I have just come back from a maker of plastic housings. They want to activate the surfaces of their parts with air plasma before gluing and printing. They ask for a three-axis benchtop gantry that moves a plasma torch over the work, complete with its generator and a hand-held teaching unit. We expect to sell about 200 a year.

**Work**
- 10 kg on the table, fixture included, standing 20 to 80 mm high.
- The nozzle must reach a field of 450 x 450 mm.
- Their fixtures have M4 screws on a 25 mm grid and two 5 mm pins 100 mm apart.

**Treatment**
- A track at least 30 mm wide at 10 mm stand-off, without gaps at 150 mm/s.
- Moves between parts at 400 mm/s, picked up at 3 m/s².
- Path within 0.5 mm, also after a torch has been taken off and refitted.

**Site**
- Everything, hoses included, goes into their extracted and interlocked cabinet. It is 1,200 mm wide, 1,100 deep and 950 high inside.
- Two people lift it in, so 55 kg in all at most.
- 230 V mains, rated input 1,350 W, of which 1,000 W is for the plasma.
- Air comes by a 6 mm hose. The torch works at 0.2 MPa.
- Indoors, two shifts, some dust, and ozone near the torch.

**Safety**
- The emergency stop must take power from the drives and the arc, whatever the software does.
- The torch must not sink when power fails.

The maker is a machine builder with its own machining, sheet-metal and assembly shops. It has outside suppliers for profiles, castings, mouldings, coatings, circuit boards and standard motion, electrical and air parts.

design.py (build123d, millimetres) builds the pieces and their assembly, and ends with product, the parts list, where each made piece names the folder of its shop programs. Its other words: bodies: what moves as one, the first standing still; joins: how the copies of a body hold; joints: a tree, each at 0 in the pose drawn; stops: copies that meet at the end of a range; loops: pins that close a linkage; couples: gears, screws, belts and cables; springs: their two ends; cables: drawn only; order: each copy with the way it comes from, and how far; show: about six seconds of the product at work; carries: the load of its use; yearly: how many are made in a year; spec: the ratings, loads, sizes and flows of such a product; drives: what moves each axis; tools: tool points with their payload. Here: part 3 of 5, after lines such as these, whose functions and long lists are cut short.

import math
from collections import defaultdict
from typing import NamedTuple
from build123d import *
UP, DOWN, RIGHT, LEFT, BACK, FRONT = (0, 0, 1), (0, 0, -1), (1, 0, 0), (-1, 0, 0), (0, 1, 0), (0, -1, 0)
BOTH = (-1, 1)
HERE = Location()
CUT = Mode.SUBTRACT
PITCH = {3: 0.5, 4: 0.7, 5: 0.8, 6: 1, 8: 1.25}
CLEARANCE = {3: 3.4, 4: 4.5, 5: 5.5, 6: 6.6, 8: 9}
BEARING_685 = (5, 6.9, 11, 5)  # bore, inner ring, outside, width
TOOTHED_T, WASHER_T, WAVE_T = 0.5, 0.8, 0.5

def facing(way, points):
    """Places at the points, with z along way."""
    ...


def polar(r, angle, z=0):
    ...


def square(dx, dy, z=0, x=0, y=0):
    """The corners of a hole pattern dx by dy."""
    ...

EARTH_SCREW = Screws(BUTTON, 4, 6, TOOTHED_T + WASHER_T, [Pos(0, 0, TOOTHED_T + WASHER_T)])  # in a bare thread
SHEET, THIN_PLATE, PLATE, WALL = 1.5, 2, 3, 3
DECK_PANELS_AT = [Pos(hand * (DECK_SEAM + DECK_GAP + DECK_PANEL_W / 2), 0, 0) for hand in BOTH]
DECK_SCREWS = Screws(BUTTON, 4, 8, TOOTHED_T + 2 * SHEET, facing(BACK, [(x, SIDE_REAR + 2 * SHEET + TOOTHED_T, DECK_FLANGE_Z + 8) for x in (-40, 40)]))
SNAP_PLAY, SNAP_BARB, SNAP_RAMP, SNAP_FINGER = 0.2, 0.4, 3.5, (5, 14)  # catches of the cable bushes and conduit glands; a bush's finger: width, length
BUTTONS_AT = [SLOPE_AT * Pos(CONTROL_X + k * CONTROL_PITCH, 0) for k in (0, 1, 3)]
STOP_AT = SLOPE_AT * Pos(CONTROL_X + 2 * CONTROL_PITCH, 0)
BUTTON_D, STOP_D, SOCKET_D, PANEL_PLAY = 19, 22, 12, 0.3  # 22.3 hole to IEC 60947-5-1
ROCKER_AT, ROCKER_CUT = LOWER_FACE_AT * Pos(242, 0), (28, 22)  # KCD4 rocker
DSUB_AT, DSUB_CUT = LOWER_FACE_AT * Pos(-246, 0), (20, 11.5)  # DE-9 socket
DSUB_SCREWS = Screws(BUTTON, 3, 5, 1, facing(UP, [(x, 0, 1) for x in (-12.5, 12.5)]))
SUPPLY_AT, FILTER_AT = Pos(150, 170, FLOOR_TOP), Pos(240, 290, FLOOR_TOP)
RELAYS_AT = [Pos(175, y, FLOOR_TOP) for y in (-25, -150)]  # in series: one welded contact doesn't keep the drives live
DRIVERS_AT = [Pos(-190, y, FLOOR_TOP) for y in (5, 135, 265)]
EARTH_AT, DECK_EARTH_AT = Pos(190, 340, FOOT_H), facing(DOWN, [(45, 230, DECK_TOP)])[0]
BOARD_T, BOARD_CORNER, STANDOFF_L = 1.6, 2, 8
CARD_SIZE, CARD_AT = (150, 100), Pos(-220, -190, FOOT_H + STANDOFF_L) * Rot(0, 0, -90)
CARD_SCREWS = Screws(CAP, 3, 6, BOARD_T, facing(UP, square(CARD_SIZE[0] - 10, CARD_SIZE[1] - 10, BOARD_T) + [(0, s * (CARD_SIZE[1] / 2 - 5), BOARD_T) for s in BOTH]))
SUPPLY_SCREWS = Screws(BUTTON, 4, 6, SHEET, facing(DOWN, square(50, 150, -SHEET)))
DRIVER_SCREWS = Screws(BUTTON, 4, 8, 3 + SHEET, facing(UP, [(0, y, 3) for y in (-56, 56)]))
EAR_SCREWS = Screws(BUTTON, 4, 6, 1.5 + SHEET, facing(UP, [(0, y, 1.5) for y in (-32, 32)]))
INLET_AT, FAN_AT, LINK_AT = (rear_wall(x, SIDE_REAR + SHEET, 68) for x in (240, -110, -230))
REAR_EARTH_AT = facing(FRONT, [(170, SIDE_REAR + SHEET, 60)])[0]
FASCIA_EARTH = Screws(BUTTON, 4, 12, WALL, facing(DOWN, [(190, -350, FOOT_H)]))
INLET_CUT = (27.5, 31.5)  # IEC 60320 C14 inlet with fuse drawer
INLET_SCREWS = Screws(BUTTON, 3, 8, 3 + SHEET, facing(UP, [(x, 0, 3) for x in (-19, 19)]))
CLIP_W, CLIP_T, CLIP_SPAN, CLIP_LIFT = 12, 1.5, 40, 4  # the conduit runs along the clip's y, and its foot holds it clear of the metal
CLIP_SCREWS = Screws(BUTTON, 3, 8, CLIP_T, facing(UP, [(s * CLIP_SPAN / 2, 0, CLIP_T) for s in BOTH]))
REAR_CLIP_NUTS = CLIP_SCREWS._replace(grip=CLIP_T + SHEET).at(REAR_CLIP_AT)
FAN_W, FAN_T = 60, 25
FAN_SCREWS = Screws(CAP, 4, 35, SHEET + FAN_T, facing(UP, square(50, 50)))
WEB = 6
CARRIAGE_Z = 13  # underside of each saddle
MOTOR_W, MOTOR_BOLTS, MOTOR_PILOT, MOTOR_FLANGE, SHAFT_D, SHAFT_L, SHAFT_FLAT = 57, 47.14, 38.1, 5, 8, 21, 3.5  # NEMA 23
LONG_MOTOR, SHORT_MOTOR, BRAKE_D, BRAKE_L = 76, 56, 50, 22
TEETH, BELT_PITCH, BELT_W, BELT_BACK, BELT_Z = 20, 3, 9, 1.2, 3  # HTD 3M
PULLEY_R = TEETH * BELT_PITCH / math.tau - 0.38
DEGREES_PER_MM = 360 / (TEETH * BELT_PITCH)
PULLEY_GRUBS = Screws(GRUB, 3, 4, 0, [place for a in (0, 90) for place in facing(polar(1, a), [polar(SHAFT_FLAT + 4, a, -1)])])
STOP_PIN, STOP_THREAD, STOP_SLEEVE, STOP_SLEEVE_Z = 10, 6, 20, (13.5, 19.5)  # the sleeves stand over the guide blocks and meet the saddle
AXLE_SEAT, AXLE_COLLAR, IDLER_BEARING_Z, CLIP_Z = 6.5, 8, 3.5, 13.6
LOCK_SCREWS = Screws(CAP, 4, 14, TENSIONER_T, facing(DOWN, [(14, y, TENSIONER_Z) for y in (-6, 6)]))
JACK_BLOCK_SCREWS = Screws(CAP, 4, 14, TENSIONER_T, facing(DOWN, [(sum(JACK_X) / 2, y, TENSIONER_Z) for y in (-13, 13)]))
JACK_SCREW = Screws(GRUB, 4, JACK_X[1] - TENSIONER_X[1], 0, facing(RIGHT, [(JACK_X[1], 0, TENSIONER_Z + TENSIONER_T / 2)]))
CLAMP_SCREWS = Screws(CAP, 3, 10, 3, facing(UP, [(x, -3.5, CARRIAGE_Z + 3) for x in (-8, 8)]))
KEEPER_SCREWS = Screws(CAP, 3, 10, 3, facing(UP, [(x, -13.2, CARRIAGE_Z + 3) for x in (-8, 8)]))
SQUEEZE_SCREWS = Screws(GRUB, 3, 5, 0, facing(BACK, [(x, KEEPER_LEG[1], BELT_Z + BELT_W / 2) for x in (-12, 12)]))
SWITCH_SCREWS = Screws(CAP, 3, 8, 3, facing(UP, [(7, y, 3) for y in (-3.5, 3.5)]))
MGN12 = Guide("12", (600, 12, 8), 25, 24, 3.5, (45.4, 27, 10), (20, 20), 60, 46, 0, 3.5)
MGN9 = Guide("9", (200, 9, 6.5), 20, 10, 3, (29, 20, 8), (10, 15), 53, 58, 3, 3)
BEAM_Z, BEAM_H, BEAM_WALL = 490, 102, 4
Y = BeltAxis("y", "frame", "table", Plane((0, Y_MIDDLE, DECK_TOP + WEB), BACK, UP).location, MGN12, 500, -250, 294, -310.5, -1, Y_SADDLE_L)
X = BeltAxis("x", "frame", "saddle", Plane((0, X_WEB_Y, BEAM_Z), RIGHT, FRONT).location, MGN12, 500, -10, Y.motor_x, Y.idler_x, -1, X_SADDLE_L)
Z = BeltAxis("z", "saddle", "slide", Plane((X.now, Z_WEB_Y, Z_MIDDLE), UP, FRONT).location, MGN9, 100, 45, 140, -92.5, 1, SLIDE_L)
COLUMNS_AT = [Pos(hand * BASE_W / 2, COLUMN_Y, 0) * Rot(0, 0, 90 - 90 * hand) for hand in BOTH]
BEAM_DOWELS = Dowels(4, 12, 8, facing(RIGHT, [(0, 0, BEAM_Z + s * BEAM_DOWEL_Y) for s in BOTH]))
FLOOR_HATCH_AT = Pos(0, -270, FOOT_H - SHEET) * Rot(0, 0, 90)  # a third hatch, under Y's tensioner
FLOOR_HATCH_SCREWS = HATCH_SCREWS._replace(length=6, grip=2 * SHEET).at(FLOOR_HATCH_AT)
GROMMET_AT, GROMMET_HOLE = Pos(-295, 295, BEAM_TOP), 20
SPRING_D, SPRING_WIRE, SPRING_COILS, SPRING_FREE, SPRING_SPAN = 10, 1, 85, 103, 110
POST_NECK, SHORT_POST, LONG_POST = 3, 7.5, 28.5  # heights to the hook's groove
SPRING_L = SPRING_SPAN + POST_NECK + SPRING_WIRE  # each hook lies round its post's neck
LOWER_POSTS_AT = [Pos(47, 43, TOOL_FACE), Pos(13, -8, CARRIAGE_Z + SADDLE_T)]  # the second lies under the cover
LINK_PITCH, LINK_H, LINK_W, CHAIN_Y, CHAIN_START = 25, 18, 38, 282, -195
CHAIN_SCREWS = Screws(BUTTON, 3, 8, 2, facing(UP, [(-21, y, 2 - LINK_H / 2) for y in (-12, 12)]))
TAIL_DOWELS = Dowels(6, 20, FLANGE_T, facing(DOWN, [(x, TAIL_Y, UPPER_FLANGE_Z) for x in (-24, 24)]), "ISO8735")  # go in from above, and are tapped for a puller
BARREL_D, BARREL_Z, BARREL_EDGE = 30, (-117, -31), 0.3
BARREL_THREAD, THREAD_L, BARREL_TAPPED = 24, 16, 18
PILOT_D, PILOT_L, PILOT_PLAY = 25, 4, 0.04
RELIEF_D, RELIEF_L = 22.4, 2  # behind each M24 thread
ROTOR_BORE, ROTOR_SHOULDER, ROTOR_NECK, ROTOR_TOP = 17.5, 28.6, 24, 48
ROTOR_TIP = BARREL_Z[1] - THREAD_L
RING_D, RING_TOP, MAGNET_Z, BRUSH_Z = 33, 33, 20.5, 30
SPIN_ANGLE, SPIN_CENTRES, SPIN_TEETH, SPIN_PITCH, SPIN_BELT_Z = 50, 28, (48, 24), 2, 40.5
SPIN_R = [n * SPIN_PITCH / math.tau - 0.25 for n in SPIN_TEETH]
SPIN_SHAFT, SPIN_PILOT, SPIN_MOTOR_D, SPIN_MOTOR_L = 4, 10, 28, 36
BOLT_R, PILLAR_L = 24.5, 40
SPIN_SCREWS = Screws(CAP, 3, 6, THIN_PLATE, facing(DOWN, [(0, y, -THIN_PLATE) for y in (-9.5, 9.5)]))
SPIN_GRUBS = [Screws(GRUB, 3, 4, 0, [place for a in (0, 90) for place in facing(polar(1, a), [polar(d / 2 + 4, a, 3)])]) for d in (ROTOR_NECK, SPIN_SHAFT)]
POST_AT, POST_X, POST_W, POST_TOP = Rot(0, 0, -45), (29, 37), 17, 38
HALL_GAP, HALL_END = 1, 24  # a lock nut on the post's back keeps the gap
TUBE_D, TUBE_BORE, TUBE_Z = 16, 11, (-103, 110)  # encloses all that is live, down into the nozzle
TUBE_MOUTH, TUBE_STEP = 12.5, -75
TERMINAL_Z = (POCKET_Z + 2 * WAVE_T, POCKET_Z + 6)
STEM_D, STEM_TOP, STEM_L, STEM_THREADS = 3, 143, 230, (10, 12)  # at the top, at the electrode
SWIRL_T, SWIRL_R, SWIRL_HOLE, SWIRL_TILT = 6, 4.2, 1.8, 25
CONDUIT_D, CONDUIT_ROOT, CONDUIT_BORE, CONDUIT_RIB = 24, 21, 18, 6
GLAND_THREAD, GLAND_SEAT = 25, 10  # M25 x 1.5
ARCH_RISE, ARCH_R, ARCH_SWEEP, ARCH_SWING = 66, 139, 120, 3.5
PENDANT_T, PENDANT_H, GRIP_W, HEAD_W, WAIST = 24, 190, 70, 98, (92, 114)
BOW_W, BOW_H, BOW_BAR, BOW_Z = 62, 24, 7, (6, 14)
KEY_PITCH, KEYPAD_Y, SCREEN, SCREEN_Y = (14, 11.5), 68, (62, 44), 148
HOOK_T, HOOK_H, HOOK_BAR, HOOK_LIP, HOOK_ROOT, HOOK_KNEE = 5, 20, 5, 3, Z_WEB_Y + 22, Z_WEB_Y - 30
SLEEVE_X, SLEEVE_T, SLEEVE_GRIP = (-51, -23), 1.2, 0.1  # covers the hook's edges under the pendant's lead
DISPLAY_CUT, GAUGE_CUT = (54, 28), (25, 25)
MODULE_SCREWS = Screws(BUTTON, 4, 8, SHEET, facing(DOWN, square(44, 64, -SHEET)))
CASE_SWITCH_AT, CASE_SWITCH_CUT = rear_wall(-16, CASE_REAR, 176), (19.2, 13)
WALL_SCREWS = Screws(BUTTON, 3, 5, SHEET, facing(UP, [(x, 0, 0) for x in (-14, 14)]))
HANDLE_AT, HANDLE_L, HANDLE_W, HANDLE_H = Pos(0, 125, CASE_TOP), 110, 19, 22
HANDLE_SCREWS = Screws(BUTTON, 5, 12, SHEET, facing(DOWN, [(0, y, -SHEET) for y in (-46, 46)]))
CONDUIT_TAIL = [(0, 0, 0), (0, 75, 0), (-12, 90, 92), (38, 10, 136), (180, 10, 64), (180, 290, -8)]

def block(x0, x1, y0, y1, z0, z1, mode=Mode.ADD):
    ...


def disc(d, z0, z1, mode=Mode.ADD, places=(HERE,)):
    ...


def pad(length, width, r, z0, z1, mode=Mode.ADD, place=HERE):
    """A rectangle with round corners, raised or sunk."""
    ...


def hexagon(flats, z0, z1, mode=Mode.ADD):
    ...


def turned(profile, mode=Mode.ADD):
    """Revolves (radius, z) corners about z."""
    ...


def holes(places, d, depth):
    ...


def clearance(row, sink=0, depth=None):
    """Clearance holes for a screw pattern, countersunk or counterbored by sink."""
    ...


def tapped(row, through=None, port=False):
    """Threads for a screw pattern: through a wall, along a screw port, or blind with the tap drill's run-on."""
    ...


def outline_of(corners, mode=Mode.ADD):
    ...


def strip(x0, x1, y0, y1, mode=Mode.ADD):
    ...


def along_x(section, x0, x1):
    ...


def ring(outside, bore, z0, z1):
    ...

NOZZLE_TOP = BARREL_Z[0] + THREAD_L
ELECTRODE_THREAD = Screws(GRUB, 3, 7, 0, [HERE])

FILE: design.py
def make_conduit_clip():  # drawn shut, without its hinge
    r = CONDUIT_D / 2
    with BuildPart() as clip:
        with BuildSketch(Plane.XZ):
            strip(-CLIP_SPAN / 2 - 5, CLIP_SPAN / 2 + 5, 0, CLIP_T)
            strip(-r - CLIP_T, r + CLIP_T, 0, CLIP_LIFT + r)
            with Locations((0, CLIP_LIFT + r)):
                Circle(r + CLIP_T)
                Circle(r, mode=CUT)
        extrude(amount=CLIP_W / 2, both=True)
        clearance(CLIP_SCREWS)
    return clip.part


def make_hook_sleeve():  # as it lies stretched over the hook's arm
    width, height = HOOK_T - 2 * SLEEVE_GRIP, HOOK_BAR + HOOK_LIP - 2 * SLEEVE_GRIP
    with BuildPart() as sleeve:
        with BuildSketch(Plane.YZ.offset(SLEEVE_X[0])):
            with Locations((0, (HOOK_LIP - HOOK_BAR) / 2)):
                RectangleRounded(width + 2 * SLEEVE_T, height + 2 * SLEEVE_T, SLEEVE_T)
                Rectangle(width, height, mode=CUT)
        extrude(amount=SLEEVE_X[1] - SLEEVE_X[0])
    return sleeve.part


def make_grommet():
    r = GROMMET_HOLE / 2
    with BuildPart() as grommet:
        turned([(r - 2, 1.5), (r + 1.5, 1.5), (r + 1.5, 0), (r, 0), (r, -BEAM_WALL), (r + 0.8, -BEAM_WALL), (r - 0.5, -BEAM_WALL - 2), (r - 2, -BEAM_WALL - 2)])
    return grommet.part


def make_spring_post(height):
    low, high = (height + s * (SPRING_D / 2 + 0.1) for s in BOTH)
    with BuildPart() as post:
        turned([(0, -5.5), (2, -5.5), (2, 0), (2.5, 0), (2.5, low), (POST_NECK / 2, low), (POST_NECK / 2, high), (2.5, high), (2.5, high + 1.4), (0, high + 1.4)])
        hexagon(7, 0, 2)
    return post.part


def make_balance_spring():
    with BuildPart() as spring:
        add(ring(SPRING_D, SPRING_D - 2 * SPRING_WIRE, 0, SPRING_L))
        disc(POST_NECK, -SPRING_D, SPRING_D, CUT, facing(BACK, [(0, 0, (SPRING_L + s * SPRING_SPAN) / 2) for s in BOTH]))
    return spring.part


# ================================================================ Bought: guides and drives
def rail_section(guide, play=0):
    _, width, height = guide.rail
    with BuildSketch() as section:
        strip(-width / 2 - play, width / 2 + play, 0, height + play)
        for s in BOTH:  # ball tracks
            edge = s * (width / 2 + play)
            outline_of([(edge, height - 1), (edge - s, height - 2), (edge, height - 3)], CUT)
    return section.sketch


def make_rail(guide):
    length, _, height = guide.rail
    with BuildPart() as rail:
        along_x(rail_section(guide), -length / 2, length / 2)
        with Locations(*[(x, 0, height) for x in guide.stations]):
            CounterBoreHole(1.75, 3, height - guide.grip)
    return rail.part


def make_guide_block(guide):
    length, width, height = guide.block
    with BuildPart() as runner:
        block(5 - length / 2, length / 2 - 5, -width / 2, width / 2, -height, 0)
        block(-length / 2, length / 2, 0.3 - width / 2, width / 2 - 0.3, -height, -0.3)  # end caps and wipers
        extrude(Pos(0, 0, guide.seat - CARRIAGE_Z) * (Plane.YZ * rail_section(guide, 0.04)), length, both=True, mode=CUT)
        tapped(guide.block_screws, guide.thread)
    return runner.part


def make_stepper(length, brake=False):
    with BuildPart() as case:
        pad(MOTOR_W, MOTOR_W, 4, -MOTOR_FLANGE, 0)
        with BuildSketch(Plane.XY.offset(-length)):
            Rectangle(MOTOR_W, MOTOR_W)
            with GridLocations(MOTOR_W, MOTOR_W, 2, 2):
                RectangleRounded(20, 20, 5, mode=CUT)
        extrude(amount=length - MOTOR_FLANGE)
        disc(MOTOR_PILOT, 0, 1.6)
        if brake:
            disc(BRAKE_D, -length - BRAKE_L, -length)
        block(-MOTOR_W / 2 - 7, -MOTOR_W / 2, -8, 8, 6 - length, 16 - length)  # keyed socket
        holes(facing(UP, square(MOTOR_BOLTS, MOTOR_BOLTS)), CLEARANCE[4], MOTOR_FLANGE)
        disc(SHAFT_D + 0.1, -50, 1.6, CUT)
    return case.part


def make_stepper_shaft():
    with BuildPart() as shaft:
        disc(SHAFT_D, -49.9, SHAFT_L)
        block(SHAFT_FLAT, SHAFT_D, -SHAFT_D, SHAFT_D, 2, SHAFT_L, CUT)
        block(-SHAFT_D, SHAFT_D, SHAFT_FLAT, SHAFT_D, 2, SHAFT_L, CUT)
    return shaft.part


def toothed_rim(r, teeth, pitch, z0, z1):
    """Pulley teeth between two flanges."""
    with BuildSketch(Plane.XY.offset(z0)) as rim:
        Circle(r)
        with PolarLocations(r - 0.08 * pitch, teeth):
            Circle(0.31 * pitch, mode=CUT)
    extrude(rim.sketch, z1 - z0)
    disc(2 * round(r + 2), z0 - 1, z0)
    disc(2 * round(r + 2), z1, z1 + 1)


def make_drive_pulley():
    with BuildPart() as pulley:
        toothed_rim(PULLEY_R, TEETH, BELT_PITCH, BELT_Z - 0.5, BELT_Z + BELT_W + 0.5)
        disc(16, -3.5, BELT_Z - 1.5)
        disc(SHAFT_D + 0.02, -WEB, SHAFT_L, CUT)
        disc(3, -5, 2, CUT, PULLEY_GRUBS.places)
    return pulley.part


def make_idler():
    with BuildPart() as idler:
        toothed_rim(PULLEY_R, TEETH, BELT_PITCH, BELT_Z - 0.5, BELT_Z + BELT_W + 0.5)
        disc(BEARING_685[2] - 0.01, IDLER_BEARING_Z, SHAFT_L, CUT)
        disc(9.5, 0, IDLER_BEARING_Z, CUT)
    return idler.part


def make_belt(axis):  # drawn as its corded back, which lies on the pulleys' tips
    with BuildPart() as belt:
        with BuildSketch(Pos((axis.motor_x + axis.idler_x) / 2, 0, BELT_Z)):
            SlotCenterToCenter(axis.motor_x - axis.idler_x, 2 * (PULLEY_R + BELT_BACK))
            SlotCenterToCenter(axis.motor_x - axis.idler_x, 2 * PULLEY_R, mode=CUT)
        extrude(amount=BELT_W)
    return belt.part


def chain_cheeks(pin_x, root_x, outer):
    """Two cheeks round a pin: outer ones have its holes, inner ones carry it."""
    half, across = LINK_W / 2, [Pos(pin_x, 0) * Rot(-90, 0, 0)]
    y0, y1 = (half - 1.9, half) if outer else (half - 4, half - 2.1)
    for s in BOTH:
        disc(LINK_H, s * y0, s * y1, places=across)
        block(pin_x, root_x, s * y0, s * y1, -LINK_H / 2, LINK_H / 2)
        if outer:
            disc(6.2, s * y0, s * y1, CUT, across)
        else:
            disc(6, s * y1, s * (half - 0.2), places=across)


def chain_frame(x0, x1):
    block(x0, x1, -LINK_W / 2, LINK_W / 2, -LINK_H / 2, LINK_H / 2)
    block(x0, x1, 4 - LINK_W / 2, LINK_W / 2 - 4, 2 - LINK_H / 2, LINK_H / 2 - 2, CUT)


def make_chain_link():
    half = LINK_W / 2 - 4.2
    with BuildPart() as link:
        chain_frame(9.5, LINK_PITCH - 9.5)
        chain_cheeks(0, 10, True)
        chain_cheeks(LINK_PITCH, LINK_PITCH - 10, False)
        block(0.6, LINK_PITCH - 0.6, -half, half, -LINK_H / 2, 2 - LINK_H / 2)
        block(3.5, LINK_PITCH - 3.5, -half, half, LINK_H / 2 - 2, LINK_H / 2)
    return link.part


def make_chain_end(outer):
    with BuildPart() as end:
        chain_frame(-15.5, -9.5)
        chain_cheeks(0, -10, outer)
        block(-27, -15.5, -LINK_W / 2, LINK_W / 2, -LINK_H / 2, 2 - LINK_H / 2)
        clearance(CHAIN_SCREWS)
    return end.part


# ================================================================ Bought: electrics
def make_home_switch():
    with BuildPart() as switch:
        block(-3, 3, -6.7, 6.7, 0, 11.5)
        block(-3, 3, -3, 3, 4, 11.5, CUT)
        block(3, 10.5, -6.7, 6.7, 0, 3)
        clearance(SWITCH_SCREWS)
    return switch.part


def make_power_supply():
    with BuildPart() as supply:
        block(-57.5, 57.5, -107.5, 107.5, 0, 30)
        block(-56, 56, -107.5, -92, 8, 30, CUT)
        block(-43, 43, -106, -93, 8, 18)  # terminal strip
        with Locations((0, -99.5, 18)), GridLocations(9.5, 0, 10, 1):
            Box(1, 13, 8)
        holes([Pos(15, 55, 30)], 56, 1.5)  # its own fan
        tapped(SUPPLY_SCREWS, 6)
    return supply.part


def make_stepper_driver():
    with BuildPart() as driver:
        block(-37.5, 37.5, -59, 59, 0, 3)
        block(-37.5, 37.5, -50, 50, 3, 34)
        with Locations((10, 0, 34)), GridLocations(7, 0, 7, 1):  # cooling ribs
            Box(4, 100, 12, mode=CUT)
        block(-47, -37.5, -42, -14, 12, 24)  # signal plug
        block(-47, -37.5, 8, 42, 12, 24)  # supply and motor plug
        clearance(DRIVER_SCREWS)
    return driver.part


def make_eared_can(width, height, rows=2):
    """A relay or mains filter on a foot with two ears, its tabs on top."""
    with BuildPart() as can:
        pad(14, 76, 4, 0, 1.5)
        pad(width, 52, 2, 0, height)
        with Locations((0, 0, height + 3)), GridLocations(16, 36 / (rows - 1), 2, rows):
            Box(6.3, 0.8, 6)
        clearance(EAR_SCREWS)
    return can.part


def make_fan():
    with BuildPart() as fan:
        pad(FAN_W, FAN_W, 4, -SHEET - FAN_T, -SHEET)
        disc(FAN_W - 3, -SHEET - FAN_T, -SHEET, CUT)
        disc(26, -FAN_T, -SHEET)
        with Locations((0, 0, -SHEET - 1)), PolarLocations(20, 4):
            Box(19, 3, 2)
        with Locations((0, 0, -SHEET - 14)), PolarLocations(19, 7):
            Box(16, 18, 1, rotation=(55, 0, 0))
        clearance(FAN_SCREWS)
    return fan.part


def make_mains_inlet():
    with BuildPart() as inlet:
        pad(46, 35, 4, 0, 3)
        pad(INLET_CUT[0] - 0.5, INLET_CUT[1] - 0.5, 1, -20, 0)
        pad(24, 16, 3, -13, 3, CUT, Pos(0, 5))
        pad(22, 8, 1, 2, 3, CUT, Pos(0, -10))  # fuse drawer
        with Locations((-7, 3, -13), (7, 3, -13), (0, 7, -13)):
            Box(2, 4, 26)
        with Locations((-8, 0, -23), (8, 0, -23), (0, 9, -23)):  # tabs
            Box(6.3, 0.8, 6)
        clearance(INLET_SCREWS)
    return inlet.part


def make_signal_socket():
    with BuildPart() as socket:
        disc(SOCKET_D, -12, 7)
        disc(15, 0, 2)
        disc(9, 2, 7, CUT)
    return socket.part


def make_serial_socket():
    with BuildPart() as socket:
        pad(31, 12.5, 1.5, 0, 1)
        pad(DSUB_CUT[0] - 0.6, DSUB_CUT[1] - 0.6, 2.5, -9, 0)
        with BuildSketch(Plane.XY.offset(1)) as shell:
            outline_of([(-7.2, -4), (7.2, -4), (8.6, 4), (-8.6, 4)])
            fillet(shell.vertices(), 2)
            with Locations(*[(2.77 * (k - 4) / 2, 1.4 if k % 2 == 0 else -1.4) for k in range(9)]):
                Circle(0.55, mode=CUT)
        extrude(amount=6)
        clearance(DSUB_SCREWS)
    return socket.part


def snap_body(cut, depth, r, wall=WALL):
    """The body of a unit that snaps into a panel, with a barb at each side."""
    pad(cut[0] - 0.2, cut[1] - 0.2, r, -depth, 0)
    with BuildSketch(Plane.XZ) as barbs:
        for s in BOTH:
            outline_of([(s * (cut[0] / 2 - 0.5), -wall), (s * (cut[0] / 2 + 0.4), -wall), (s * (cut[0] / 2 - 0.5), -wall - 6)])
    extrude(barbs.sketch, 4, both=True)


def make_rocker_switch():
    with BuildPart() as switch:
        pad(33, 26, 1.5, 0, 2)
        snap_body(ROCKER_CUT, 20, 2.5)
        with Locations((0, 0, -23)), GridLocations(12, 11, 2, 2):
            Box(0.8, 6.3, 6)
        block(-11, 11, -8, 8, -2, 2, CUT)
    return switch.part


def make_generator_switch():
    with BuildPart() as switch:
        pad(21, 15, 1, 0, 2)
        pad(16, 10, 1, 2, 4)
        snap_body(CASE_SWITCH_CUT, 11, 0.5, SHEET)
        with Locations((-3.5, 0, -14), (3.5, 0, -14)):
            Box(0.8, 4.8, 6)
    return switch.part


def make_rocker_key():
    with BuildPart() as key:
        with BuildSketch(Plane.XZ):
            outline_of([(-11, -2), (11, -2), (11, 3), (0, 3.5), (-11, 6.5)])
        extrude(amount=8, both=True)
    return key.part


def make_push_button():
    with BuildPart() as button:
        turned([(0, -30), (8, -30), (8, -16), (BUTTON_D / 2, -16), (BUTTON_D / 2, 0), (12, 0), (12, 0.8), (10.5, 2), (8.5, 2), (8.5, 0.5), (7.5, 0.5), (7.5, 2.2), (0, 2.6)])
    return button.part


def make_stop_switch():
    with BuildPart() as switch:
        turned([(0, -18), (STOP_D / 2, -18), (STOP_D / 2, 0), (14.5, 0), (14.5, 6), (12, 11), (0, 11)])
        pad(15, 15, 2, -40, -18)  # contact block
    return switch.part


def make_stop_mushroom():
    with BuildPart() as head:
        turned([(0, 11), (9, 11), (9, 15), (17, 16), (17, 26), (0, 28)])
        fillet(head.edges().filter_by(GeomType.CIRCLE).sort_by(Axis.Z)[-1], 4)
    return head.part


# ================================================================ Bought: torch parts and conduit
def make_spin_motor():
    with BuildPart() as motor:
        disc(SPIN_MOTOR_D, 0, SPIN_MOTOR_L)
        disc(SPIN_PILOT, -1.5, 0)
        disc(SPIN_SHAFT + 0.1, -1.5, 30, CUT)
        tapped(SPIN_SCREWS, 5)
    return motor.part


def make_spin_pulley(k, bore):
    z = SPIN_BELT_Z - RING_TOP
    with BuildPart() as pulley:
        toothed_rim(SPIN_R[k], SPIN_TEETH[k], SPIN_PITCH, z - 0.5, z + 6.5)
        disc(bore + 9, 0, z - 1.5)
        disc(bore + 0.04, 0, ROTOR_TOP, CUT)
        disc(3, -5, 2, CUT, SPIN_GRUBS[k].places)
    return pulley.part


def belt_loop(large, small):
    angle = math.degrees(math.acos((large - small) / SPIN_CENTRES))
    (x0, y0, _), (x1, y1, _) = polar(large, angle), polar(small, angle)
    with BuildSketch() as loop:
        with BuildLine():
            ThreePointArc((x0, y0), (-large, 0), (x0, -y0))
            ThreePointArc((SPIN_CENTRES + x1, -y1), (SPIN_CENTRES + small, 0), (SPIN_CENTRES + x1, y1))
            for s in BOTH:
                Line((x0, s * y0), (SPIN_CENTRES + x1, s * y1))
        make_face()
    return loop.sketch


def make_spin_belt():  # drawn as its corded back
    with BuildPart() as belt:
        extrude(belt_loop(*[r + 0.7 for r in SPIN_R]), 6, dir=UP)
        extrude(belt_loop(*SPIN_R), 6, dir=UP, mode=CUT)
    return belt.part


def make_pillar():
    with BuildPart() as pillar:
        hexagon(5.5, 0, PILLAR_L)
        disc(3, -8, 0)
        disc(3, PILLAR_L - 8, PILLAR_L, CUT)
    return pillar.part


def make_carbon_brush():
    with BuildPart() as brush:
        block(-2, 2, -2, 2, 0, 3)
        disc(8, 3, POST_X[1] - RING_D / 2)
        disc(10, POST_X[1] - RING_D / 2, POST_X[1] - RING_D / 2 + 2)
    return brush.part


def make_ceramic_tube():
    with BuildPart() as tube:
        disc(TUBE_D, *TUBE_Z)
        disc(TUBE_BORE, *TUBE_Z, CUT)
        disc(TUBE_MOUTH, TUBE_Z[0], TUBE_STEP, CUT)
    return tube.part


def make_air_elbow():
    with BuildPart() as elbow:
        disc(5, -5, 0)
        hexagon(8, 0, 4)
        disc(7, 4, 8)
        upright = facing(RIGHT, [(0, 0, 10)])
        disc(9, -4, 11, places=upright)
        disc(4, -2, 11, CUT, upright)
        disc(3, -5, 10, CUT)
    return elbow.part


def make_conduit_gland():
    with BuildPart() as gland:
        hexagon(36, 9, 25)
        turned([(0, 9), (18, 9), (21, 11), (21, 23), (18, 25), (0, 25)], Mode.INTERSECT)
        disc(GLAND_THREAD, -7, 9)
        hexagon(30, 0, 4)
        disc(CONDUIT_BORE + 1, -7, GLAND_SEAT, CUT)
        r, claws = CONDUIT_D / 2, GLAND_SEAT + CONDUIT_RIB + 1  # a ring of claws drops in behind the conduit's second rib
        turned([(0, GLAND_SEAT), (r, GLAND_SEAT), (r, claws), (r - SNAP_BARB, claws), (r, claws + SNAP_RAMP), (r, 25), (0, 25)], CUT)
    return gland.part


def arch_path():
    with BuildLine(Plane.YZ) as path:
        Line((0, 0), (0, ARCH_RISE))
        CenterArc((ARCH_R, ARCH_RISE), ARCH_R, 180, -ARCH_SWEEP)
    return path.wire()


def tail_path():
    with BuildLine() as path:
        FilletPolyline(*CONDUIT_TAIL, radius=42)
    return path.wire()


def stations(path, count, across=RIGHT):
    """Planes square to a path at even steps, without twist."""
    planes, across = [], Vector(across)
    for k in range(count + 1):
        way = path % (k / count)
        across = (across - way * across.dot(way)).normalized()
        planes.append(Plane(path @ (k / count), across, way))
    return planes


def make_conduit(path):
    planes = stations(path, 2 * round(path.length / CONDUIT_RIB))
    ribs = Solid.make_loft([Wire.make_circle((CONDUIT_ROOT if k % 2 else CONDUIT_D) / 2, plane) for k, plane in enumerate(planes)], ruled=True)
    bore = Solid.make_loft([Wire.make_circle(CONDUIT_BORE / 2, plane) for plane in (planes[0].offset(-1), *planes[4:-2:4], planes[-1].offset(1))], ruled=True)
    with BuildPart() as conduit:
        add(ribs, clean=False)
        add(bore, clean=False, mode=CUT)
    return conduit.part


# ================================================================ Bought: pendant
def make_pendant_case():
    half = [(GRIP_W / 2, 0), (GRIP_W / 2, WAIST[0]), (HEAD_W / 2, WAIST[1]), (HEAD_W / 2, PENDANT_H)]
    with BuildSketch() as outline:
        outline_of(half + [(-x, y) for x, y in half[::-1]])
        fillet(outline.vertices(), 11)
    inside = offset(outline.sketch, -0.6)
    with BuildPart() as case:
        extrude(outline.sketch, PENDANT_T)
        fillet(case.edges().group_by(Axis.Z)[-1], 4)
        pad(*SCREEN, 2, PENDANT_T - 2, PENDANT_T, CUT, Pos(0, SCREEN_Y))
        pad(4 * KEY_PITCH[0] + 2, 8 * KEY_PITCH[1] + 4, 2, PENDANT_T - 1, PENDANT_T, CUT, Pos(0, KEYPAD_Y))
        with BuildSketch(Plane.XY.offset(BOW_Z[0] - 2)):  # seam between the two shells
            add(outline.sketch)
            add(inside, mode=CUT)
        extrude(amount=0.8, mode=CUT)
        with Locations((0, SCREEN_Y, PENDANT_T / 2)), GridLocations(HEAD_W, 8, 2, 7):  # finger ribs
            Box(2, 3, 12, mode=CUT)
    return case.part


def make_pendant_keypad():
    across, down = KEY_PITCH
    with BuildPart() as keypad:
        pad(4 * across + 2, 8 * down + 4, 2, PENDANT_T - 1, PENDANT_T - 0.5, place=Pos(0, KEYPAD_Y))
        with BuildSketch(Pos(0, KEYPAD_Y, PENDANT_T - 0.5)):
            with Locations((0, -down / 2)), GridLocations(across, down, 4, 7):
                Rectangle(across - 2.5, down - 2.5)
            with Locations((0, 3.5 * down)), GridLocations(4 * across / 3, 0, 3, 1):
                Rectangle(across + 2, down - 1.5)
        extrude(amount=1.5)
    return keypad.part


def make_pane(size, z0, z1):
    with BuildPart() as pane:
        pad(*size, 2, z0, z1)
    return pane.part


def make_pendant_plug():
    with BuildPart() as plug:
        pad(31, 16, 3, -34, 0)  # hood
        pad(17, 8, 2, 0, 6)  # DE-9 shell
    return plug.part


def make_pendant_bow():
    with BuildPart() as bow:
        with BuildSketch(Pos(0, PENDANT_H, BOW_Z[0])):
            RectangleRounded(BOW_W, 2 * BOW_H, 18)
            RectangleRounded(BOW_W - 2 * BOW_BAR, 2 * (BOW_H - BOW_BAR), 18 - BOW_BAR, mode=CUT)
            strip(-BOW_W, BOW_W, -BOW_H, 0, CUT)
        extrude(amount=BOW_Z[1] - BOW_Z[0])
    return bow.part


# ================================================================ Bought: generator parts
DISPLAY_PANE, GAUGE_PANE = (48, 22), (21, 14)


def make_display():
    with BuildPart() as display:
        pad(59, 33, 1, 0, 2.5)
        snap_body(DISPLAY_CUT, 14, 1)
        pad(*DISPLAY_PANE, 2, 1, 2.5, CUT)
    return display.part


def make_pressure_switch():
    with BuildPart() as switch:
        pad(29, 29, 2, 0, 5)
        snap_body(GAUGE_CUT, 26, 1)
        disc(9, -34, -26)  # air port
        pad(*GAUGE_PANE, 2, 3.5, 5, CUT, Pos(0, 3))
        for x in (-8, 0, 8):  # keys
            pad(5.5, 3.5, 1, 5, 5.8, place=Pos(x, -9))
    return switch.part


def make_regulator():
    with BuildPart() as regulator:
        pad(30, 30, 4, -40, -WALL)
        disc(GLAND_THREAD, -WALL, 7)
        with BuildSketch(Plane.XY.offset(7)):  # fluted knob
            Circle(12)
            with PolarLocations(12.6, 12):
                Circle(1.5, mode=CUT)
        extrude(amount=16)
        disc(10, -48, -40, places=[Pos(x, y) for x, y in ((-8, -6), (8, -6), (0, 8))])  # inlet, outlet and gauge port
    return regulator.part


def make_power_dial():
    with BuildPart() as dial:
        turned([(0, -20), (SOCKET_D / 2, -20), (SOCKET_D / 2, 0), (11.5, 0), (11.5, 2), (9.5, 2.5), (9, 14), (8, 15), (0, 15)])
        block(-0.5, 0.5, 2, 9, 14.5, 15, CUT)
    return dial.part


def make_selector():
    with BuildPart() as selector:
        turned([(0, -28), (BUTTON_D / 2, -28), (BUTTON_D / 2, 0), (10.8, 0), (10.8, 2), (8, 4), (0, 4)])
        pad(4.5, 15, 2, 4, 12)
    return selector.part


def make_lit_button():
    with BuildPart() as button:
        turned([(0, -32), (BUTTON_D / 2, -32), (BUTTON_D / 2, 0), (11.5, 0), (11.5, 5), (9.5, 6), (9, 9), (5, 10.5), (0, 11)])
    return button.part


def make_transformer():
    with BuildPart() as transformer:
        pad(64, 84, 4, 0, 10)
        block(-14, 14, -40, 40, 10, 84)  # ferrite core
        pad(60, 52, 16, 10, 74)  # potted windings
        disc(12, 74, 92, places=[Pos(-21, 0), Pos(21, 0)])  # secondary and primary bushings
        tapped(MODULE_SCREWS, 8)
    return transformer.part


def make_inverter_heat_sink():
    with BuildPart() as sink:
        block(-32, 32, -48, 48, 0, 70)
        with Locations((0, 0, 36)), GridLocations(7.5, 0, 8, 1):
            Box(5, 96, 52, mode=CUT)
        tapped(MODULE_SCREWS, 8)
    return sink.part


def make_inverter():
    with BuildPart() as inverter:
        with Locations((0, 0, 72.5)), GridLocations(36, 26, 2, 3):  # rectifier and bridge transistors
            Box(20, 16, 5)
        block(-36, 36, -48, 48, 75, 77)
        disc(25, 77, 112, places=[Pos(18, y) for y in (-8, 20)])  # DC link
        pad(28, 32, 4, 77, 104, place=Pos(-16, 6))  # resonant choke
        for y in (-41, 41):  # output and mains terminals
            block(-25, 25, y - 5, y + 5, 77, 89)
    return inverter.part


def make_auxiliary_supply():
    with BuildPart() as supply:
        block(-39, 39, -25, 25, -SHEET - 28, -SHEET)
        block(-30, 30, 25, 33, -SHEET - 20, -SHEET - 8)  # terminal strip
        tapped(WALL_SCREWS, 5)
    return supply.part


def make_air_valve():
    with BuildPart() as valve:
        block(-19, 19, -11, 11, -SHEET - 24, -SHEET)
        block(-11, 11, 11, 34, -SHEET - 23, -SHEET - 1)  # coil
        disc(11.5, -SHEET - 36, 12)  # push-in fittings for 6 mm tube
        disc(6, 1, 12, CUT)
        tapped(WALL_SCREWS, 5)
    return valve.part


def make_handle():
    with BuildPart() as handle:
        with BuildSketch(Plane.YZ):
            RectangleRounded(HANDLE_L, 2 * HANDLE_H, 12)
            RectangleRounded(HANDLE_L - 34, 2 * HANDLE_H - 12, 8, mode=CUT)
            strip(-HANDLE_L, HANDLE_L, -HANDLE_H, 0, CUT)
        extrude(amount=HANDLE_W / 2, both=True)
        tapped(HANDLE_SCREWS, 12)
    return handle.part


# ================================================================ Parts list
SILVER, WHITE, BLACK, CREAM = "#d9dcdf paint", "#d2d6d9 paint", "#17171a paint", "#e3e0d8 paint"
EXTRUDED, MILLED, ALUMINIUM_SHEET, STEEL_SHEET = "aluminium 6063-T6", "aluminium 6061-T6", "aluminium 5052-H32", "steel DC01"


def made(material, finish, *names):
    return {name: {"folder": name.lower().replace(" ", "_"), "material": material, "finish": finish} for name in names}


def bought(name, material=None, finish=None, grams=None, threads=None):
    entry = {"bought": name, "material": material, "finish": finish, "grams": grams, "threads": threads}
    return {key: value for key, value in entry.items() if value}


def point(place, x=0, y=0, z=0):
    return [round(v, 3) for v in (place * Pos(x, y, z)).position]


def direction(place, way=UP):
    return [round(v, 5) for v in (place * Pos(way)).position - place.position]


def thread(d, z0, z1, male=False, pitch=None, places=(HERE,)):
    return [{"male": male, "d": d, "pitch": pitch or PITCH[d], "from": point(place, z=z0), "to": point(place, z=z1)} for place in places]


def threads_for(row, depth):
    return thread(row.d, -row.grip, -row.grip - depth, places=row.places)


LONG_STEPPER, SHORT_STEPPER = "stepper motor NEMA 23 x 76, 2 N m, 24 V 3 A", "stepper motor NEMA 23 x 56, 1.2 N m, 24 V 3 A, with power-off brake 1 N m"
SPIN_MOTOR, CHAIN = "brushless motor 28 x 36 with driver, 24 V 25 W, 5000 rpm", "drag chain 14 x 30, pitch 25, R38"
PENDANT, INVERTER = "teach pendant with LCD and keypad, RS232, 5 V", "resonant inverter module 230 V 1000 W, 18 to 60 kHz, on heat sink"
ROCKER, STOP = "rocker switch KCD4, two-pole, 250 V 16 A", "emergency stop switch 22 mm, latching, 2 NC, 24 V 3 A"
DISPLAY, GAUGE = "panel LCD module 5 V, snap-in", "digital pressure switch 0 to 1 MPa, 24 V, snap-in"
END_STOP = "stop pin M6 x 19.5 with bonded urethane sleeve 20 x 6"
PIECES = {
    **made(EXTRUDED, SILVER, "Left side", "Right side", "Fascia", "Y bed", "Y cover", "Column", "Beam", "Beam cover", "Z housing"),
    **made(EXTRUDED, BLACK, "Torch body", "Torch hood"),
    **made(MILLED, "aluminium", "Cross member", "Tensioner", "Jack block", "Belt clamp", "Clamp cap", "Y saddle", "Table", "X saddle", "Z slide",
           "Spring hanger", "Brush post", "Outer spacer", "Inner spacer"),
    **made(MILLED, BLACK, "Tool plate", "Torch bracket", "Lower flange", "Upper flange", "Torch lid", "Bearing housing"),
    **made(ALUMINIUM_SHEET, SILVER, "Fascia cap", "Y end cap", "Column cap", "Beam end cap", "Beam hatch", "Z top cap", "Z bottom cap", "Z cover", "Motor box"),
    **made(ALUMINIUM_SHEET, BLACK, "Torch front plate"),
    **made(STEEL_SHEET, WHITE, "Floor", "Deck", "Deck panel", "Rear panel", "Pendant holder"),
    **made(STEEL_SHEET, CREAM, "Generator chassis", "Generator hood"),
    **made("stainless steel 304", "stainless steel", "Bearing retainer", "Spin motor plate", "Clamp ring", "Electrode stem"),
    **made("stainless steel 303", "stainless steel", "Nozzle"),
    **made("steel C45", "blackened steel", "Idler axle"),
    **made("mild steel S235", "zinc steel", "Pendant hook"),
    **made("stainless steel 303", "blackened steel", "Torch rotor", "Barrel"),
    **made("brass C360", "brass", "Slip ring", "Swirl ring", "Terminal"),
    **made("copper", "copper", "Electrode"),
    **made("PTFE", "white plastic", "Electrode holder"),
    **made("spring steel", "zinc steel", "Balance spring"),
    **made("ABS V0", CREAM.replace("paint", "plastic"), "Generator bezel"),
    **made("FR4", "green plastic", "Motion card", "Generator board"),
    "Nut M3": bought("ISO4032 M3"), "Nut M4": bought("ISO4032 M4"), "Thin nut M5": bought("ISO4035 M5"), "Thin nut M8": bought("ISO4035 M8"),
    "Clinch nut M3": bought("CLINCH M3"), "Clinch nut M4": bought("CLINCH M4"), "Standoff": bought("STANDOFF M3x8"),
    "Earth stud": bought("STUD M4x12"), "Insert": bought("INSERT M3x6"), "E-clip": bought("DIN6799 4"), "Magnet": bought("MAGNET 3x2"),
    "Toothed washer": bought("toothed lock washer DIN 6798 A 4.3", "steel", "zinc steel"),
    "Washer M3": bought("ISO7089 M3"), "Washer M4": bought("ISO7089 M4"), "Wave washer M3": bought("DIN137 M3"), "Lock nut M3": bought("ISO10511 M3"), "Lock nut M4": bought("ISO10511 M4"),
    "Tube seal": bought("ORING 11x1.5", "rubber FKM"), "Stem seal": bought("ORING 3x1", "rubber FKM"),
    TAIL_DOWELS.name: bought("pull dowel ISO 8735 6 m6 x 20", "steel", "steel"),
    "Idler inner ring": bought("BEARING 685"), "Idler outer ring": bought("BEARING 685"),
    "Spindle inner ring": bought("BEARING 6805"), "Spindle outer ring": bought("BEARING 6805"),
    "Slot nut": bought("T-slot nut M5 with spring ball, slot 6", "steel", "zinc steel", threads=thread(5, -0.4, -5.4)),
    "Panel nut M12": bought("panel nut M12 x 1", "brass", "chrome", threads=thread(SOCKET_D, 0, 3, pitch=1)),
    "Panel nut M19": bought("panel nut M19 x 1", "brass", "chrome", threads=thread(BUTTON_D, 0, 3, pitch=1)),
    "Panel nut M22": bought("panel nut M22 x 1", "brass", "chrome", threads=thread(STOP_D, 0, 4, pitch=1)),
    "Ring nut M25": bought("ring nut M25 x 1.5", "PA6", "black plastic", threads=thread(GLAND_THREAD, 0, 5, pitch=1.5)),
    "Foot": bought("rubber machine foot 30 x 15 with M8 stud", "rubber", "black rubber", 20, thread(8, 0, -10, True)),
    "Buffer": bought("rubber buffer 10 x 12 with M4 stud", "rubber", "black rubber", 2, thread(4, 0, -5.5, True)),
    "Stop pin": bought(END_STOP, "steel", "blackened steel", threads=thread(STOP_THREAD, 0, -WEB, True)), "Stop sleeve": bought(END_STOP, "rubber", "black rubber"),
    "Conduit clip": bought("ribbed hinged clip with stand-off foot, for 24 mm conduit", "PA6", "black plastic"),
    "Long cable bush": bought("snap-in cable bush 25 x 29, for a 3 mm wall", "PA6", "black plastic"), "Short cable bush": bought("snap-in cable bush 25 x 6.5, for a 3 mm wall", "PA6", "black plastic"),
    "Hook sleeve": bought("rubber cable sleeve 7.5 x 1.2 x 28", "rubber CR", "black rubber"),
    "Grommet": bought("rubber grommet 20 x 16", "rubber", "black rubber"),
    "Short spring post": bought("spring anchor post M4 x 14", "steel", "steel", threads=thread(4, 0, -5.5, True)),
    "Long spring post": bought("spring anchor post M4 x 35", "steel", "steel", threads=thread(4, 0, -5.5, True)),
    "Rail 12": bought("linear guide MGN12H x 600", "steel", "steel", 390),
    "Guide block 12": bought("linear guide MGN12H x 600", "steel", "steel", 54, threads_for(MGN12.block_screws, MGN12.thread)),
    "Rail 9": bought("linear guide MGN9C x 200", "steel", "steel", 76),
    "Guide block 9": bought("linear guide MGN9C x 200", "steel", "steel", 16, threads_for(MGN9.block_screws, MGN9.thread)),
    "Stepper": bought(LONG_STEPPER, "steel", "black paint", 1050), "Stepper shaft": bought(LONG_STEPPER, "steel", "steel", 27),
    "Z stepper": bought(SHORT_STEPPER, "steel", "black paint", 900), "Z stepper shaft": bought(SHORT_STEPPER, "steel", "steel", 27),
    "Drive pulley": bought("timing pulley HTD 3M, 20 teeth, bore 8", "aluminium", "aluminium", 9, thread(3, 0.4, -3.5, places=PULLEY_GRUBS.places)),
    "Idler": bought("idler pulley HTD 3M, 20 teeth, bore 11", "aluminium", "aluminium", 5),
    "Long belt": bought("timing belt HTD 3M x 9, steel cord, 1269 long", "TPU", "black rubber", 30) | {"flexible": True},
    "Z belt": bought("timing belt HTD 3M x 9, steel cord, 525 long", "TPU", "black rubber", 12) | {"flexible": True},
    "Chain link": bought(CHAIN, "PA6", "black plastic"), "Chain fixed end": bought(CHAIN, "PA6", "black plastic"), "Chain moving end": bought(CHAIN, "PA6", "black plastic"),
    "Home switch": bought("slotted optical switch 24 V, NPN", "PBT", "black plastic", 3),
    "Power supply": bought("enclosed power supply 110 to 230 V, 24 V 14.6 A 350 W", "aluminium", "aluminium", 760, threads_for(SUPPLY_SCREWS, 6)),
    "Stepper driver": bought("microstepping driver DM542 with enable and alarm, 24 V 4.2 A", "aluminium", "black paint", 280),
    "Stop relay": bought("power relay, coil 24 V, contacts 30 A", "PBT", "black plastic", 80),
    "Arc contactor": bought("two-pole power relay, coil 24 V, contacts 250 V 25 A", "PBT", "black plastic", 90),
    "Mains filter": bought("mains filter 250 V 6 A", "steel", "zinc steel", 120),
    "Fan": bought("fan 60 x 25, 24 V 2 W", "PBT", "black plastic", 60),
    "Mains inlet": bought("IEC C14 mains inlet with fuse, 250 V 10 A", "PA6", "black plastic", 22),
    "Signal socket": bought("circular socket GX12, 6 pins, 3 A", "zinc", "chrome", 9, thread(SOCKET_D, 0, -12, True, 1)),
    "Serial socket": bought("D-sub socket DE-9", "PBT", "black plastic", 7),
    "Rocker switch": bought(ROCKER, "PA6", "black plastic", 14), "Rocker key": bought(ROCKER, "PC", "#a81414 plastic"),
    "Push button": bought("metal push button 19 mm, 24 V 2 A", "stainless steel", "stainless steel", 24, thread(BUTTON_D, 0, -16, True, 1)),
    "Stop switch": bought(STOP, "PA6", "#e8a21a plastic", 30, thread(STOP_D, 0, -18, True, 1)), "Stop mushroom": bought(STOP, "PC", "#d81e1e plastic"),
    "Spin motor": bought(SPIN_MOTOR, "steel", "steel", 105, threads_for(SPIN_SCREWS, 5)), "Spin motor shaft": bought(SPIN_MOTOR, "steel", "steel", 5),
    "Rotor pulley": bought("timing pulley GT2, 48 teeth, bore 24", "aluminium", "aluminium", 12, thread(3, 0.4, -3.9, places=SPIN_GRUBS[0].places)),
    "Spin pulley": bought("timing pulley GT2, 24 teeth, bore 4", "aluminium", "aluminium", 6, thread(3, 0.3, -3.9, places=SPIN_GRUBS[1].places)),
    "Spin belt": bought("timing belt GT2 x 6, polyurethane, 130 long", "TPU", "black rubber"),
    "Pillar": bought("hexagon pillar M3 x 40", "brass", "brass", threads=thread(3, 0, -8, True) + thread(3, PILLAR_L, PILLAR_L - 8)),
    "Carbon brush": bought("sprung carbon brush in M8 cartridge", "brass", "brass", 6, thread(8, POST_X[1] - RING_D / 2, 3, True)),
    "Hall sensor": bought("Hall sensor M5, 24 V", "stainless steel", "stainless steel", 2, thread(5, HALL_END, HALL_GAP, True)),
    "Ceramic tube": bought("alumina torch insulator 16 x 11 x 213, ground, mouth 12.5", "ceramic", "white plastic", 83),
    "Guide bush": bought("carbon-graphite bush 16 x 19 x 15, dry-running", "graphite", "dark grey plastic", 2),
    "Terminal boot": bought("silicone high-voltage boot 15.5 x 7 x 14", "silicone", "red silicone"),
    "Air elbow": bought("all-plastic push-in elbow M5 with face seal, for 4 mm tube", "PBT", "#2a62c9 plastic", 4, thread(5, 0, -5, True)),
    "Conduit gland": bought("conduit gland M25 x 1.5 with push-in claw ring, nickel-plated", "brass", "stainless steel", 85, thread(GLAND_THREAD, 0, -7, True, 1.5)),
    "Conduit arch": bought("corrugated conduit 24 mm, torch end", "PA6", "black plastic"),
    "Conduit tail": bought("corrugated conduit 24 mm, generator end", "PA6", "black plastic"),
    "Pendant case": bought(PENDANT, "ABS", "#1d1f26 plastic", 260), "Pendant keypad": bought(PENDANT, "PC", "#c9d6e2 plastic"),
    "Pendant screen": bought(PENDANT, "glass", "#2b2c2e plastic"), "Pendant bow": bought(PENDANT, "ABS", "#d9531a plastic"),
    "Pendant plug": bought(PENDANT, "ABS", "black plastic"),
    "Display": bought(DISPLAY, "ABS", "black plastic", 25), "Display pane": bought(DISPLAY, "glass", "#2a9bff plastic"),
    "Pressure switch": bought(GAUGE, "PBT", "#d8d6cf plastic", 35), "Pressure readout": bought(GAUGE, "glass", "#1f6b2a plastic"),
    "Regulator": bought("panel air regulator 0.05 to 0.5 MPa", "zinc", "black plastic", 110, thread(GLAND_THREAD, -WALL, 7, True, 1.5)),
    "Power dial": bought("panel potentiometer 10 k with knob", "ABS", "black plastic", 14, thread(SOCKET_D, 0, -12, True, 1)),
    "Selector": bought("selector switch 19 mm, 3 positions, 24 V", "stainless steel", "blackened steel", 28, thread(BUTTON_D, 0, -16, True, 1)),
    "Green button": bought("lit push button 19 mm, green, 24 V", "PC", "#5fe3b4 plastic", 18, thread(BUTTON_D, 0, -16, True, 1)),
    "Amber button": bought("lit push button 19 mm, amber, 24 V", "PC", "#ffb070 plastic", 18, thread(BUTTON_D, 0, -16, True, 1)),
    "Transformer": bought("potted ferrite transformer 10 kV 1000 W", "ferrite", "dark grey plastic", 1500, threads_for(MODULE_SCREWS, 8)),

    "Inverter heat sink": bought(INVERTER, "aluminium", "aluminium", 620, threads_for(MODULE_SCREWS, 8)), "Inverter": bought(INVERTER, "FR4", "green plastic", 330),
    "Auxiliary supply": bought("enclosed power supply 3 x 2 inch, 230 V, 24 V 2.7 A 65 W", "aluminium", "aluminium", 170, threads_for(WALL_SCREWS, 5)),
    "Air valve": bought("solenoid air valve 2/2, 24 V 3 W, 6 mm push-in", "aluminium", "aluminium", 110, threads_for(WALL_SCREWS, 5)),
    "Handle": bought("bow handle 110, M5", "PA6-GF30", "black plastic", threads=threads_for(HANDLE_SCREWS, 12)),
    "Generator switch": bought("rocker switch KCD1, 250 V 10 A", "PA6", "black plastic", 5),
}
PIECES["Torch rotor"]["threads"] = thread(BARREL_THREAD, BARREL_Z[1] - PILOT_L - RELIEF_L, ROTOR_TIP, True, 1)
PIECES["Nozzle"]["threads"] = thread(BARREL_THREAD, BARREL_Z[0] + PILOT_L + RELIEF_L, NOZZLE_TOP, True, 1)
PIECES["Barrel"]["threads"] = [entry for z, way in zip(BARREL_Z, (1, -1)) for entry in thread(BARREL_THREAD, z + way * (PILOT_L + 1), z + way * BARREL_TAPPED, pitch=1)]
PIECES["Electrode"]["threads"] = threads_for(ELECTRODE_THREAD, 8)
PIECES["Electrode stem"]["threads"] = thread(STEM_D, STEM_TOP, STEM_TOP - STEM_THREADS[0], True) + thread(STEM_D, STEM_TOP - STEM_L, STEM_TOP - STEM_L + STEM_THREADS[1], True)
PIECES["Terminal"]["threads"] = thread(STEM_D, *TERMINAL_Z)
PIECES["Swirl ring"]["threads"] = thread(STEM_D, TUBE_STEP, TUBE_STEP - SWIRL_T)

# ================================================================ Where each copy goes, and in which order
PLACES, BODIES = defaultdict(list), defaultdict(list, frame=[])
JOINS, JOINTS, STOPS, COUPLES, DRIVES, SPRINGS = [], [], [], [], [], []


def copy(piece, place, body="frame"):
    PLACES[piece].append(place)
    BODIES[body].append(f"{piece}-{len(PLACES[piece])}")
    return BODIES[body][-1]


def last(piece):
    return f"{piece}-{len(PLACES[piece])}"


class Bench:
    """A sub-assembly, built in its own frame; way is the side that a piece comes from."""

    def __init__(self, name, frame=HERE, body="frame", reach=300):
        self.name, self.frame, self.body, self.reach, self.steps = name, frame, body, reach, []

    def step(self, names, way):
        self.steps.append({"put": names, "from": direction(self.frame, way), "travel": self.reach} if self.steps else {"put": names})
        return names

    def put(self, piece, way, *places, body=None, join=None):
        names = [copy(piece, self.frame * place, body or self.body) for place in places or [HERE]]
        if join:
            JOINS.extend([name, last(join[0]), join[1]] for name in names)
        return self.step(names, way)

    def unit(self, way, *parts):
        """The parts of one bought unit, each as (piece, place, body)."""
        return self.step([copy(piece, self.frame * place, body or self.body) for piece, place, body in parts], way)

    def axial(self, piece, places, **words):
        """Copies that come in along their own z."""
        ways = defaultdict(list)
        for place in places:
            ways[tuple(direction(place))].append(place)
        return [name for way, some in ways.items() for name in self.put(piece, way, *some, **words)]

    def screw(self, *rows, body=None):
        for row in rows:
            size = f"{row.kind} M{row.d}x{row.length}"
            if row.grip <= row.d:  # too short a grip to stay stretched: this size is ordered with a locking patch to DIN 267-28
                PIECES[row.name] = bought(f"{size} with nylon patch")
            PIECES.setdefault(row.name, bought(size))
            self.axial(row.name, row.places, body=body)

    def dowel(self, row, host, side=UP, body=None):
        """Pins that are pressed into a copy, from the joint's side or from behind."""
        PIECES.setdefault(row.name, bought(f"{row.kind} {row.d}x{row.length}"))
        names = self.put(row.name, direction(row.places[0], side), *[place * Pos(0, 0, -row.pressed) for place in row.places], body=body)
        JOINS.extend([name, host, "press"] for name in names)

    def lay(self, piece, place=HERE, body=None):
        self.steps.append({"put": [copy(piece, self.frame * place, body or self.body)], "in_place": "wound"})

    def fit(self, other, way):
        self.steps += [{"group": other.name, "steps": other.steps}, {"put": ["@" + other.name], "from": direction(self.frame, way), "travel": self.reach}]


def behind(places, depth):
    """Places on the far side of a wall, facing away from it."""
    return [place * Pos(0, 0, -depth) * Rot(180, 0, 0) for place in places]


def nuts_for(row):
    return behind(row.places, row.grip)


def hinge(name, on, place):
    JOINTS.append({"name": name, "type": "hinge", "on": on, "moves": name, "at": point(place), "axis": direction(place)})


def doweled(piece, row, frame, body):
    """A piece whose pins are pressed in while it lies by itself on the press."""
    bench = Bench(f"{piece} with dowels", frame, body, 30)
    bench.dowel(row, *bench.put(piece, UP))
    return bench


def build_drive(bench, axis, carriage, motor, belt, rated, peak, motor_turn=0, dowels=None):
    """Rails, blocks, stops, motor, idler, belt, home switch and saddle of one axis."""
    guide, now, idler_at = axis.guide, Pos(axis.now, 0), Pos(axis.idler_x, 0)
    rotor, idler = f"{axis.name} motor", f"{axis.name} idler"
    bench.put(f"Rail {guide.name}", UP, *guide.rails_at)
    bench.screw(guide.rail_screws)
    for s, pair in zip(BOTH, (guide.blocks_at[:2], guide.blocks_at[2:])):
        bench.put(f"Guide block {guide.name}", (s, 0, 0), *[now * place for place in pair], body=axis.moves)

    for end in [end for end in BOTH if end > 0 or axis is not Z]:  # Z's lower buffers stand on its end cap
        for place in axis.stops_at(end):
            bench.unit(UP, ("Stop pin", place, None), ("Stop sleeve", place, None))
        STOPS.append({"joint": axis.name, "at": axis.range[end > 0], "between": [f"{carriage}-1", last("Stop sleeve")]})

    drive = Bench(f"{axis.name} motor with pulley", axis.frame * Pos(axis.motor_x, 0), rotor, 60)
    stepper = drive.unit(UP, (motor, Pos(0, 0, -WEB) * Rot(0, 0, motor_turn), axis.on), (f"{motor} shaft", Pos(0, 0, -WEB), rotor))
    drive.put("Drive pulley", UP)
    drive.screw(PULLEY_GRUBS)
    bench.fit(drive, DOWN)
    bench.screw(axis.motor_screws)

    tensioner = Bench(f"{axis.name} tensioner", axis.frame * idler_at, axis.on, 40)
    tensioner.put("Tensioner", UP)
    tensioner.put("Idler axle", UP, join=("Tensioner", "press"))
    bench.fit(tensioner, DOWN)
    bench.screw(LOCK_SCREWS.at(idler_at))
    jack = Bench(f"{axis.name} jack", axis.frame * idler_at, axis.on, 40)
    jack.put("Jack block", UP)
    jack.screw(JACK_SCREW)
    bench.fit(jack, DOWN)
    bench.screw(JACK_BLOCK_SCREWS.at(idler_at))
    wheel = Bench(f"{axis.name} idler with bearings", axis.frame * idler_at, idler, 30)
    wheel.put("Idler", UP)
    for k in range(2):
        seat = Pos(0, 0, IDLER_BEARING_Z + k * BEARING_685[3])
        inner, outer = wheel.unit(UP, ("Idler inner ring", seat, axis.on), ("Idler outer ring", seat, idler))
        JOINS.extend([[inner, last("Idler axle"), "press"], [outer, last("Idler"), "press"]])  # the inner ring is a push fit behind the clip
    bench.fit(wheel, UP)
    bench.put("E-clip", LEFT, idler_at * Pos(0, 0, CLIP_Z), join=("Idler axle", "snap"))
    bench.put("Home switch", UP, axis.switch_at)
    bench.screw(SWITCH_SCREWS.at(axis.switch_at))

    # The belt is clamped into a loop on the bench and hung over the pulleys with the tensioner slack; it is drawn endless and at rest
    clamp_at = now * axis.clamp_at
    loop = Bench(f"{axis.name} belt with clamp", axis.frame * clamp_at, axis.moves, 14)
    loop.put("Belt clamp", UP)
    loop.lay(belt, clamp_at.inverse(), axis.on)
    loop.put("Clamp cap", DOWN)
    loop.screw(SQUEEZE_SCREWS)
    bench.fit(loop, UP)
    if dowels:
        bench.fit(doweled(carriage, dowels, axis.carriage, axis.moves), UP)
    else:
        bench.put(carriage, UP, now, body=axis.moves)
    bench.screw(guide.block_screws.at(*guide.blocks_at).at(now), CLAMP_SCREWS.at(clamp_at), KEEPER_SCREWS.at(clamp_at), body=axis.moves)

    JOINTS.append({"name": axis.name, "type": "slide", "on": axis.on, "moves": axis.moves, "at": point(axis.carriage, z=CARRIAGE_Z), "axis": direction(axis.frame, RIGHT), "range": axis.range})
    hinge(rotor, axis.on, drive.frame)
    hinge(idler, axis.on, wheel.frame * Pos(0, 0, BELT_Z + BELT_W / 2))
    # The motor drives the slide, 60 mm a turn; the clamp is no wheel, but is fast to the belt
    COUPLES.append({"follows": rotor, "drive": axis.name, "ratio": -axis.home * DEGREES_PER_MM, "between": [last("Drive pulley"), last("Belt clamp")], "belt": last(belt)})
    COUPLES.append({"follows": idler, "drive": rotor, "between": [last("Idler"), last("Drive pulley")], "belt": last(belt)})
    DRIVES.append({"joint": axis.name, "by": stepper, "rated": rated, "peak": peak, "speed": 500, "brake": axis is Z})  # rated: at full speed


def fit_panel_part(bench, piece, places, nut, wall):
    bench.axial(piece, places)
    bench.axial(nut, behind(places, wall))


def fit_rear_parts(bench, inlet, fan, link):
    bench.axial("Mains inlet", [inlet])
    bench.screw(INLET_SCREWS.at(inlet))
    bench.axial("Nut M3", nuts_for(INLET_SCREWS.at(inlet)))
    bench.put("Fan", FRONT, fan)
    bench.screw(FAN_SCREWS.at(fan))
    bench.axial("Lock nut M4", nuts_for(FAN_SCREWS.at(fan)))
    fit_panel_part(bench, "Signal socket", [link], "Panel nut M12", SHEET)


def fit_earth_nut(bench, place):  # the ring lugs under it are left out
    bench.axial("Toothed washer", [place])
    bench.axial("Nut M4", [place * Pos(0, 0, TOOTHED_T)])


def fit_earth_screw(bench, place):  # the ring lug between its washers is left out
    bench.axial("Toothed washer", [place])
    bench.axial("Washer M4", [place * Pos(0, 0, TOOTHED_T)])
    bench.screw(EARTH_SCREW.at(place))


def fit_earth_stud(bench, place, sheet):
    bench.put("Earth stud", direction(place, DOWN), place, join=(sheet, "press"))
    fit_earth_nut(bench, place * Pos(0, 0, SHEET))


def build_floor():
    bench = Bench("floor with electrics", reach=80)
    bench.put("Floor", UP)
    bench.axial("Clinch nut M4", nuts_for(DRIVER_SCREWS.at(*DRIVERS_AT)) + nuts_for(EAR_SCREWS.at(FILTER_AT, *RELAYS_AT)), join=("Floor", "press"))
    bench.put("Standoff", DOWN, *[place * Pos(0, 0, -BOARD_T - STANDOFF_L) for place in CARD_SCREWS.at(CARD_AT).places], join=("Floor", "press"))
    fit_earth_stud(bench, EARTH_AT, "Floor")
    bench.axial("Clinch nut M3", nuts_for(FLOOR_HATCH_SCREWS), join=("Floor", "press"))
    bench.put("Beam hatch", DOWN, FLOOR_HATCH_AT)
    bench.screw(FLOOR_HATCH_SCREWS)
    for piece, places, row in (("Power supply", [SUPPLY_AT], SUPPLY_SCREWS), ("Stepper driver", DRIVERS_AT, DRIVER_SCREWS), ("Mains filter", [FILTER_AT], EAR_SCREWS),
                               ("Stop relay", RELAYS_AT, EAR_SCREWS), ("Motion card", [CARD_AT], CARD_SCREWS)):
        bench.put(piece, UP, *places)
        bench.screw(row.at(*places))
    return bench


def build_fascia():
    bench = Bench("fascia with controls", reach=90)
    bench.put("Fascia", UP)
    bench.screw(FASCIA_EARTH)
    fit_earth_nut(bench, *nuts_for(FASCIA_EARTH))
    fit_panel_part(bench, "Push button", BUTTONS_AT, "Panel nut M19", WALL)
    bench.unit(direction(STOP_AT), ("Stop switch", STOP_AT, None), ("Stop mushroom", STOP_AT, None))
    bench.axial("Panel nut M22", behind([STOP_AT], WALL))
    bench.unit(FRONT, ("Rocker switch", ROCKER_AT, None), ("Rocker key", ROCKER_AT, None))
    JOINS.append(["Rocker switch-1", "Fascia-1", "snap"])
    bench.put("Serial socket", FRONT, DSUB_AT)
    bench.screw(DSUB_SCREWS.at(DSUB_AT))
    return bench


def build_rear_panel():
    bench = Bench("rear panel with fittings", reach=60)
    bench.put("Rear panel", UP)
    fit_earth_stud(bench, REAR_EARTH_AT, "Rear panel")
    bench.axial("Clinch nut M4", nuts_for(DECK_SCREWS.at(*DECK_PANELS_AT)), join=("Rear panel", "press"))
    bench.axial("Clinch nut M3", nuts_for(REAR_CLIP_NUTS), join=("Rear panel", "press"))
    fit_rear_parts(bench, INLET_AT, FAN_AT, LINK_AT)
    return bench


def build_deck():
    bench = Bench("deck with earth stud", reach=30)
    bench.put("Deck", UP)
    fit_earth_stud(bench, DECK_EARTH_AT, "Deck")
    return bench


def build_y():
    bench = Bench("Y unit", Y.frame, reach=700)
    bench.put("Y bed", UP)
    build_drive(bench, Y, "Y saddle", "Stepper", "Long belt", 90, 160)
    return bench


def build_x():
    bench = Bench("X unit", X.frame, reach=700)
    bench.put("Beam", UP)
    for place in COLUMNS_AT:
        bench.dowel(BEAM_DOWELS.at(place).within(X.frame), "Beam-1")
    build_drive(bench, X, "X saddle", "Stepper", "Long belt", 90, 160)
    return bench


def hang_spring(bench, k):
    seat = Pos(Z.now - (SPRING_L - SPRING_SPAN) / 2, 0, SHORT_POST) * LOWER_POSTS_AT[k] * Plane.YZ.location
    bench.put("Balance spring", UP, seat)
    SPRINGS.append({"copy": last("Balance spring"), "from": ["slide", point(Z.frame * seat)], "to": ["saddle", point(Z.frame * seat, z=SPRING_L)]})
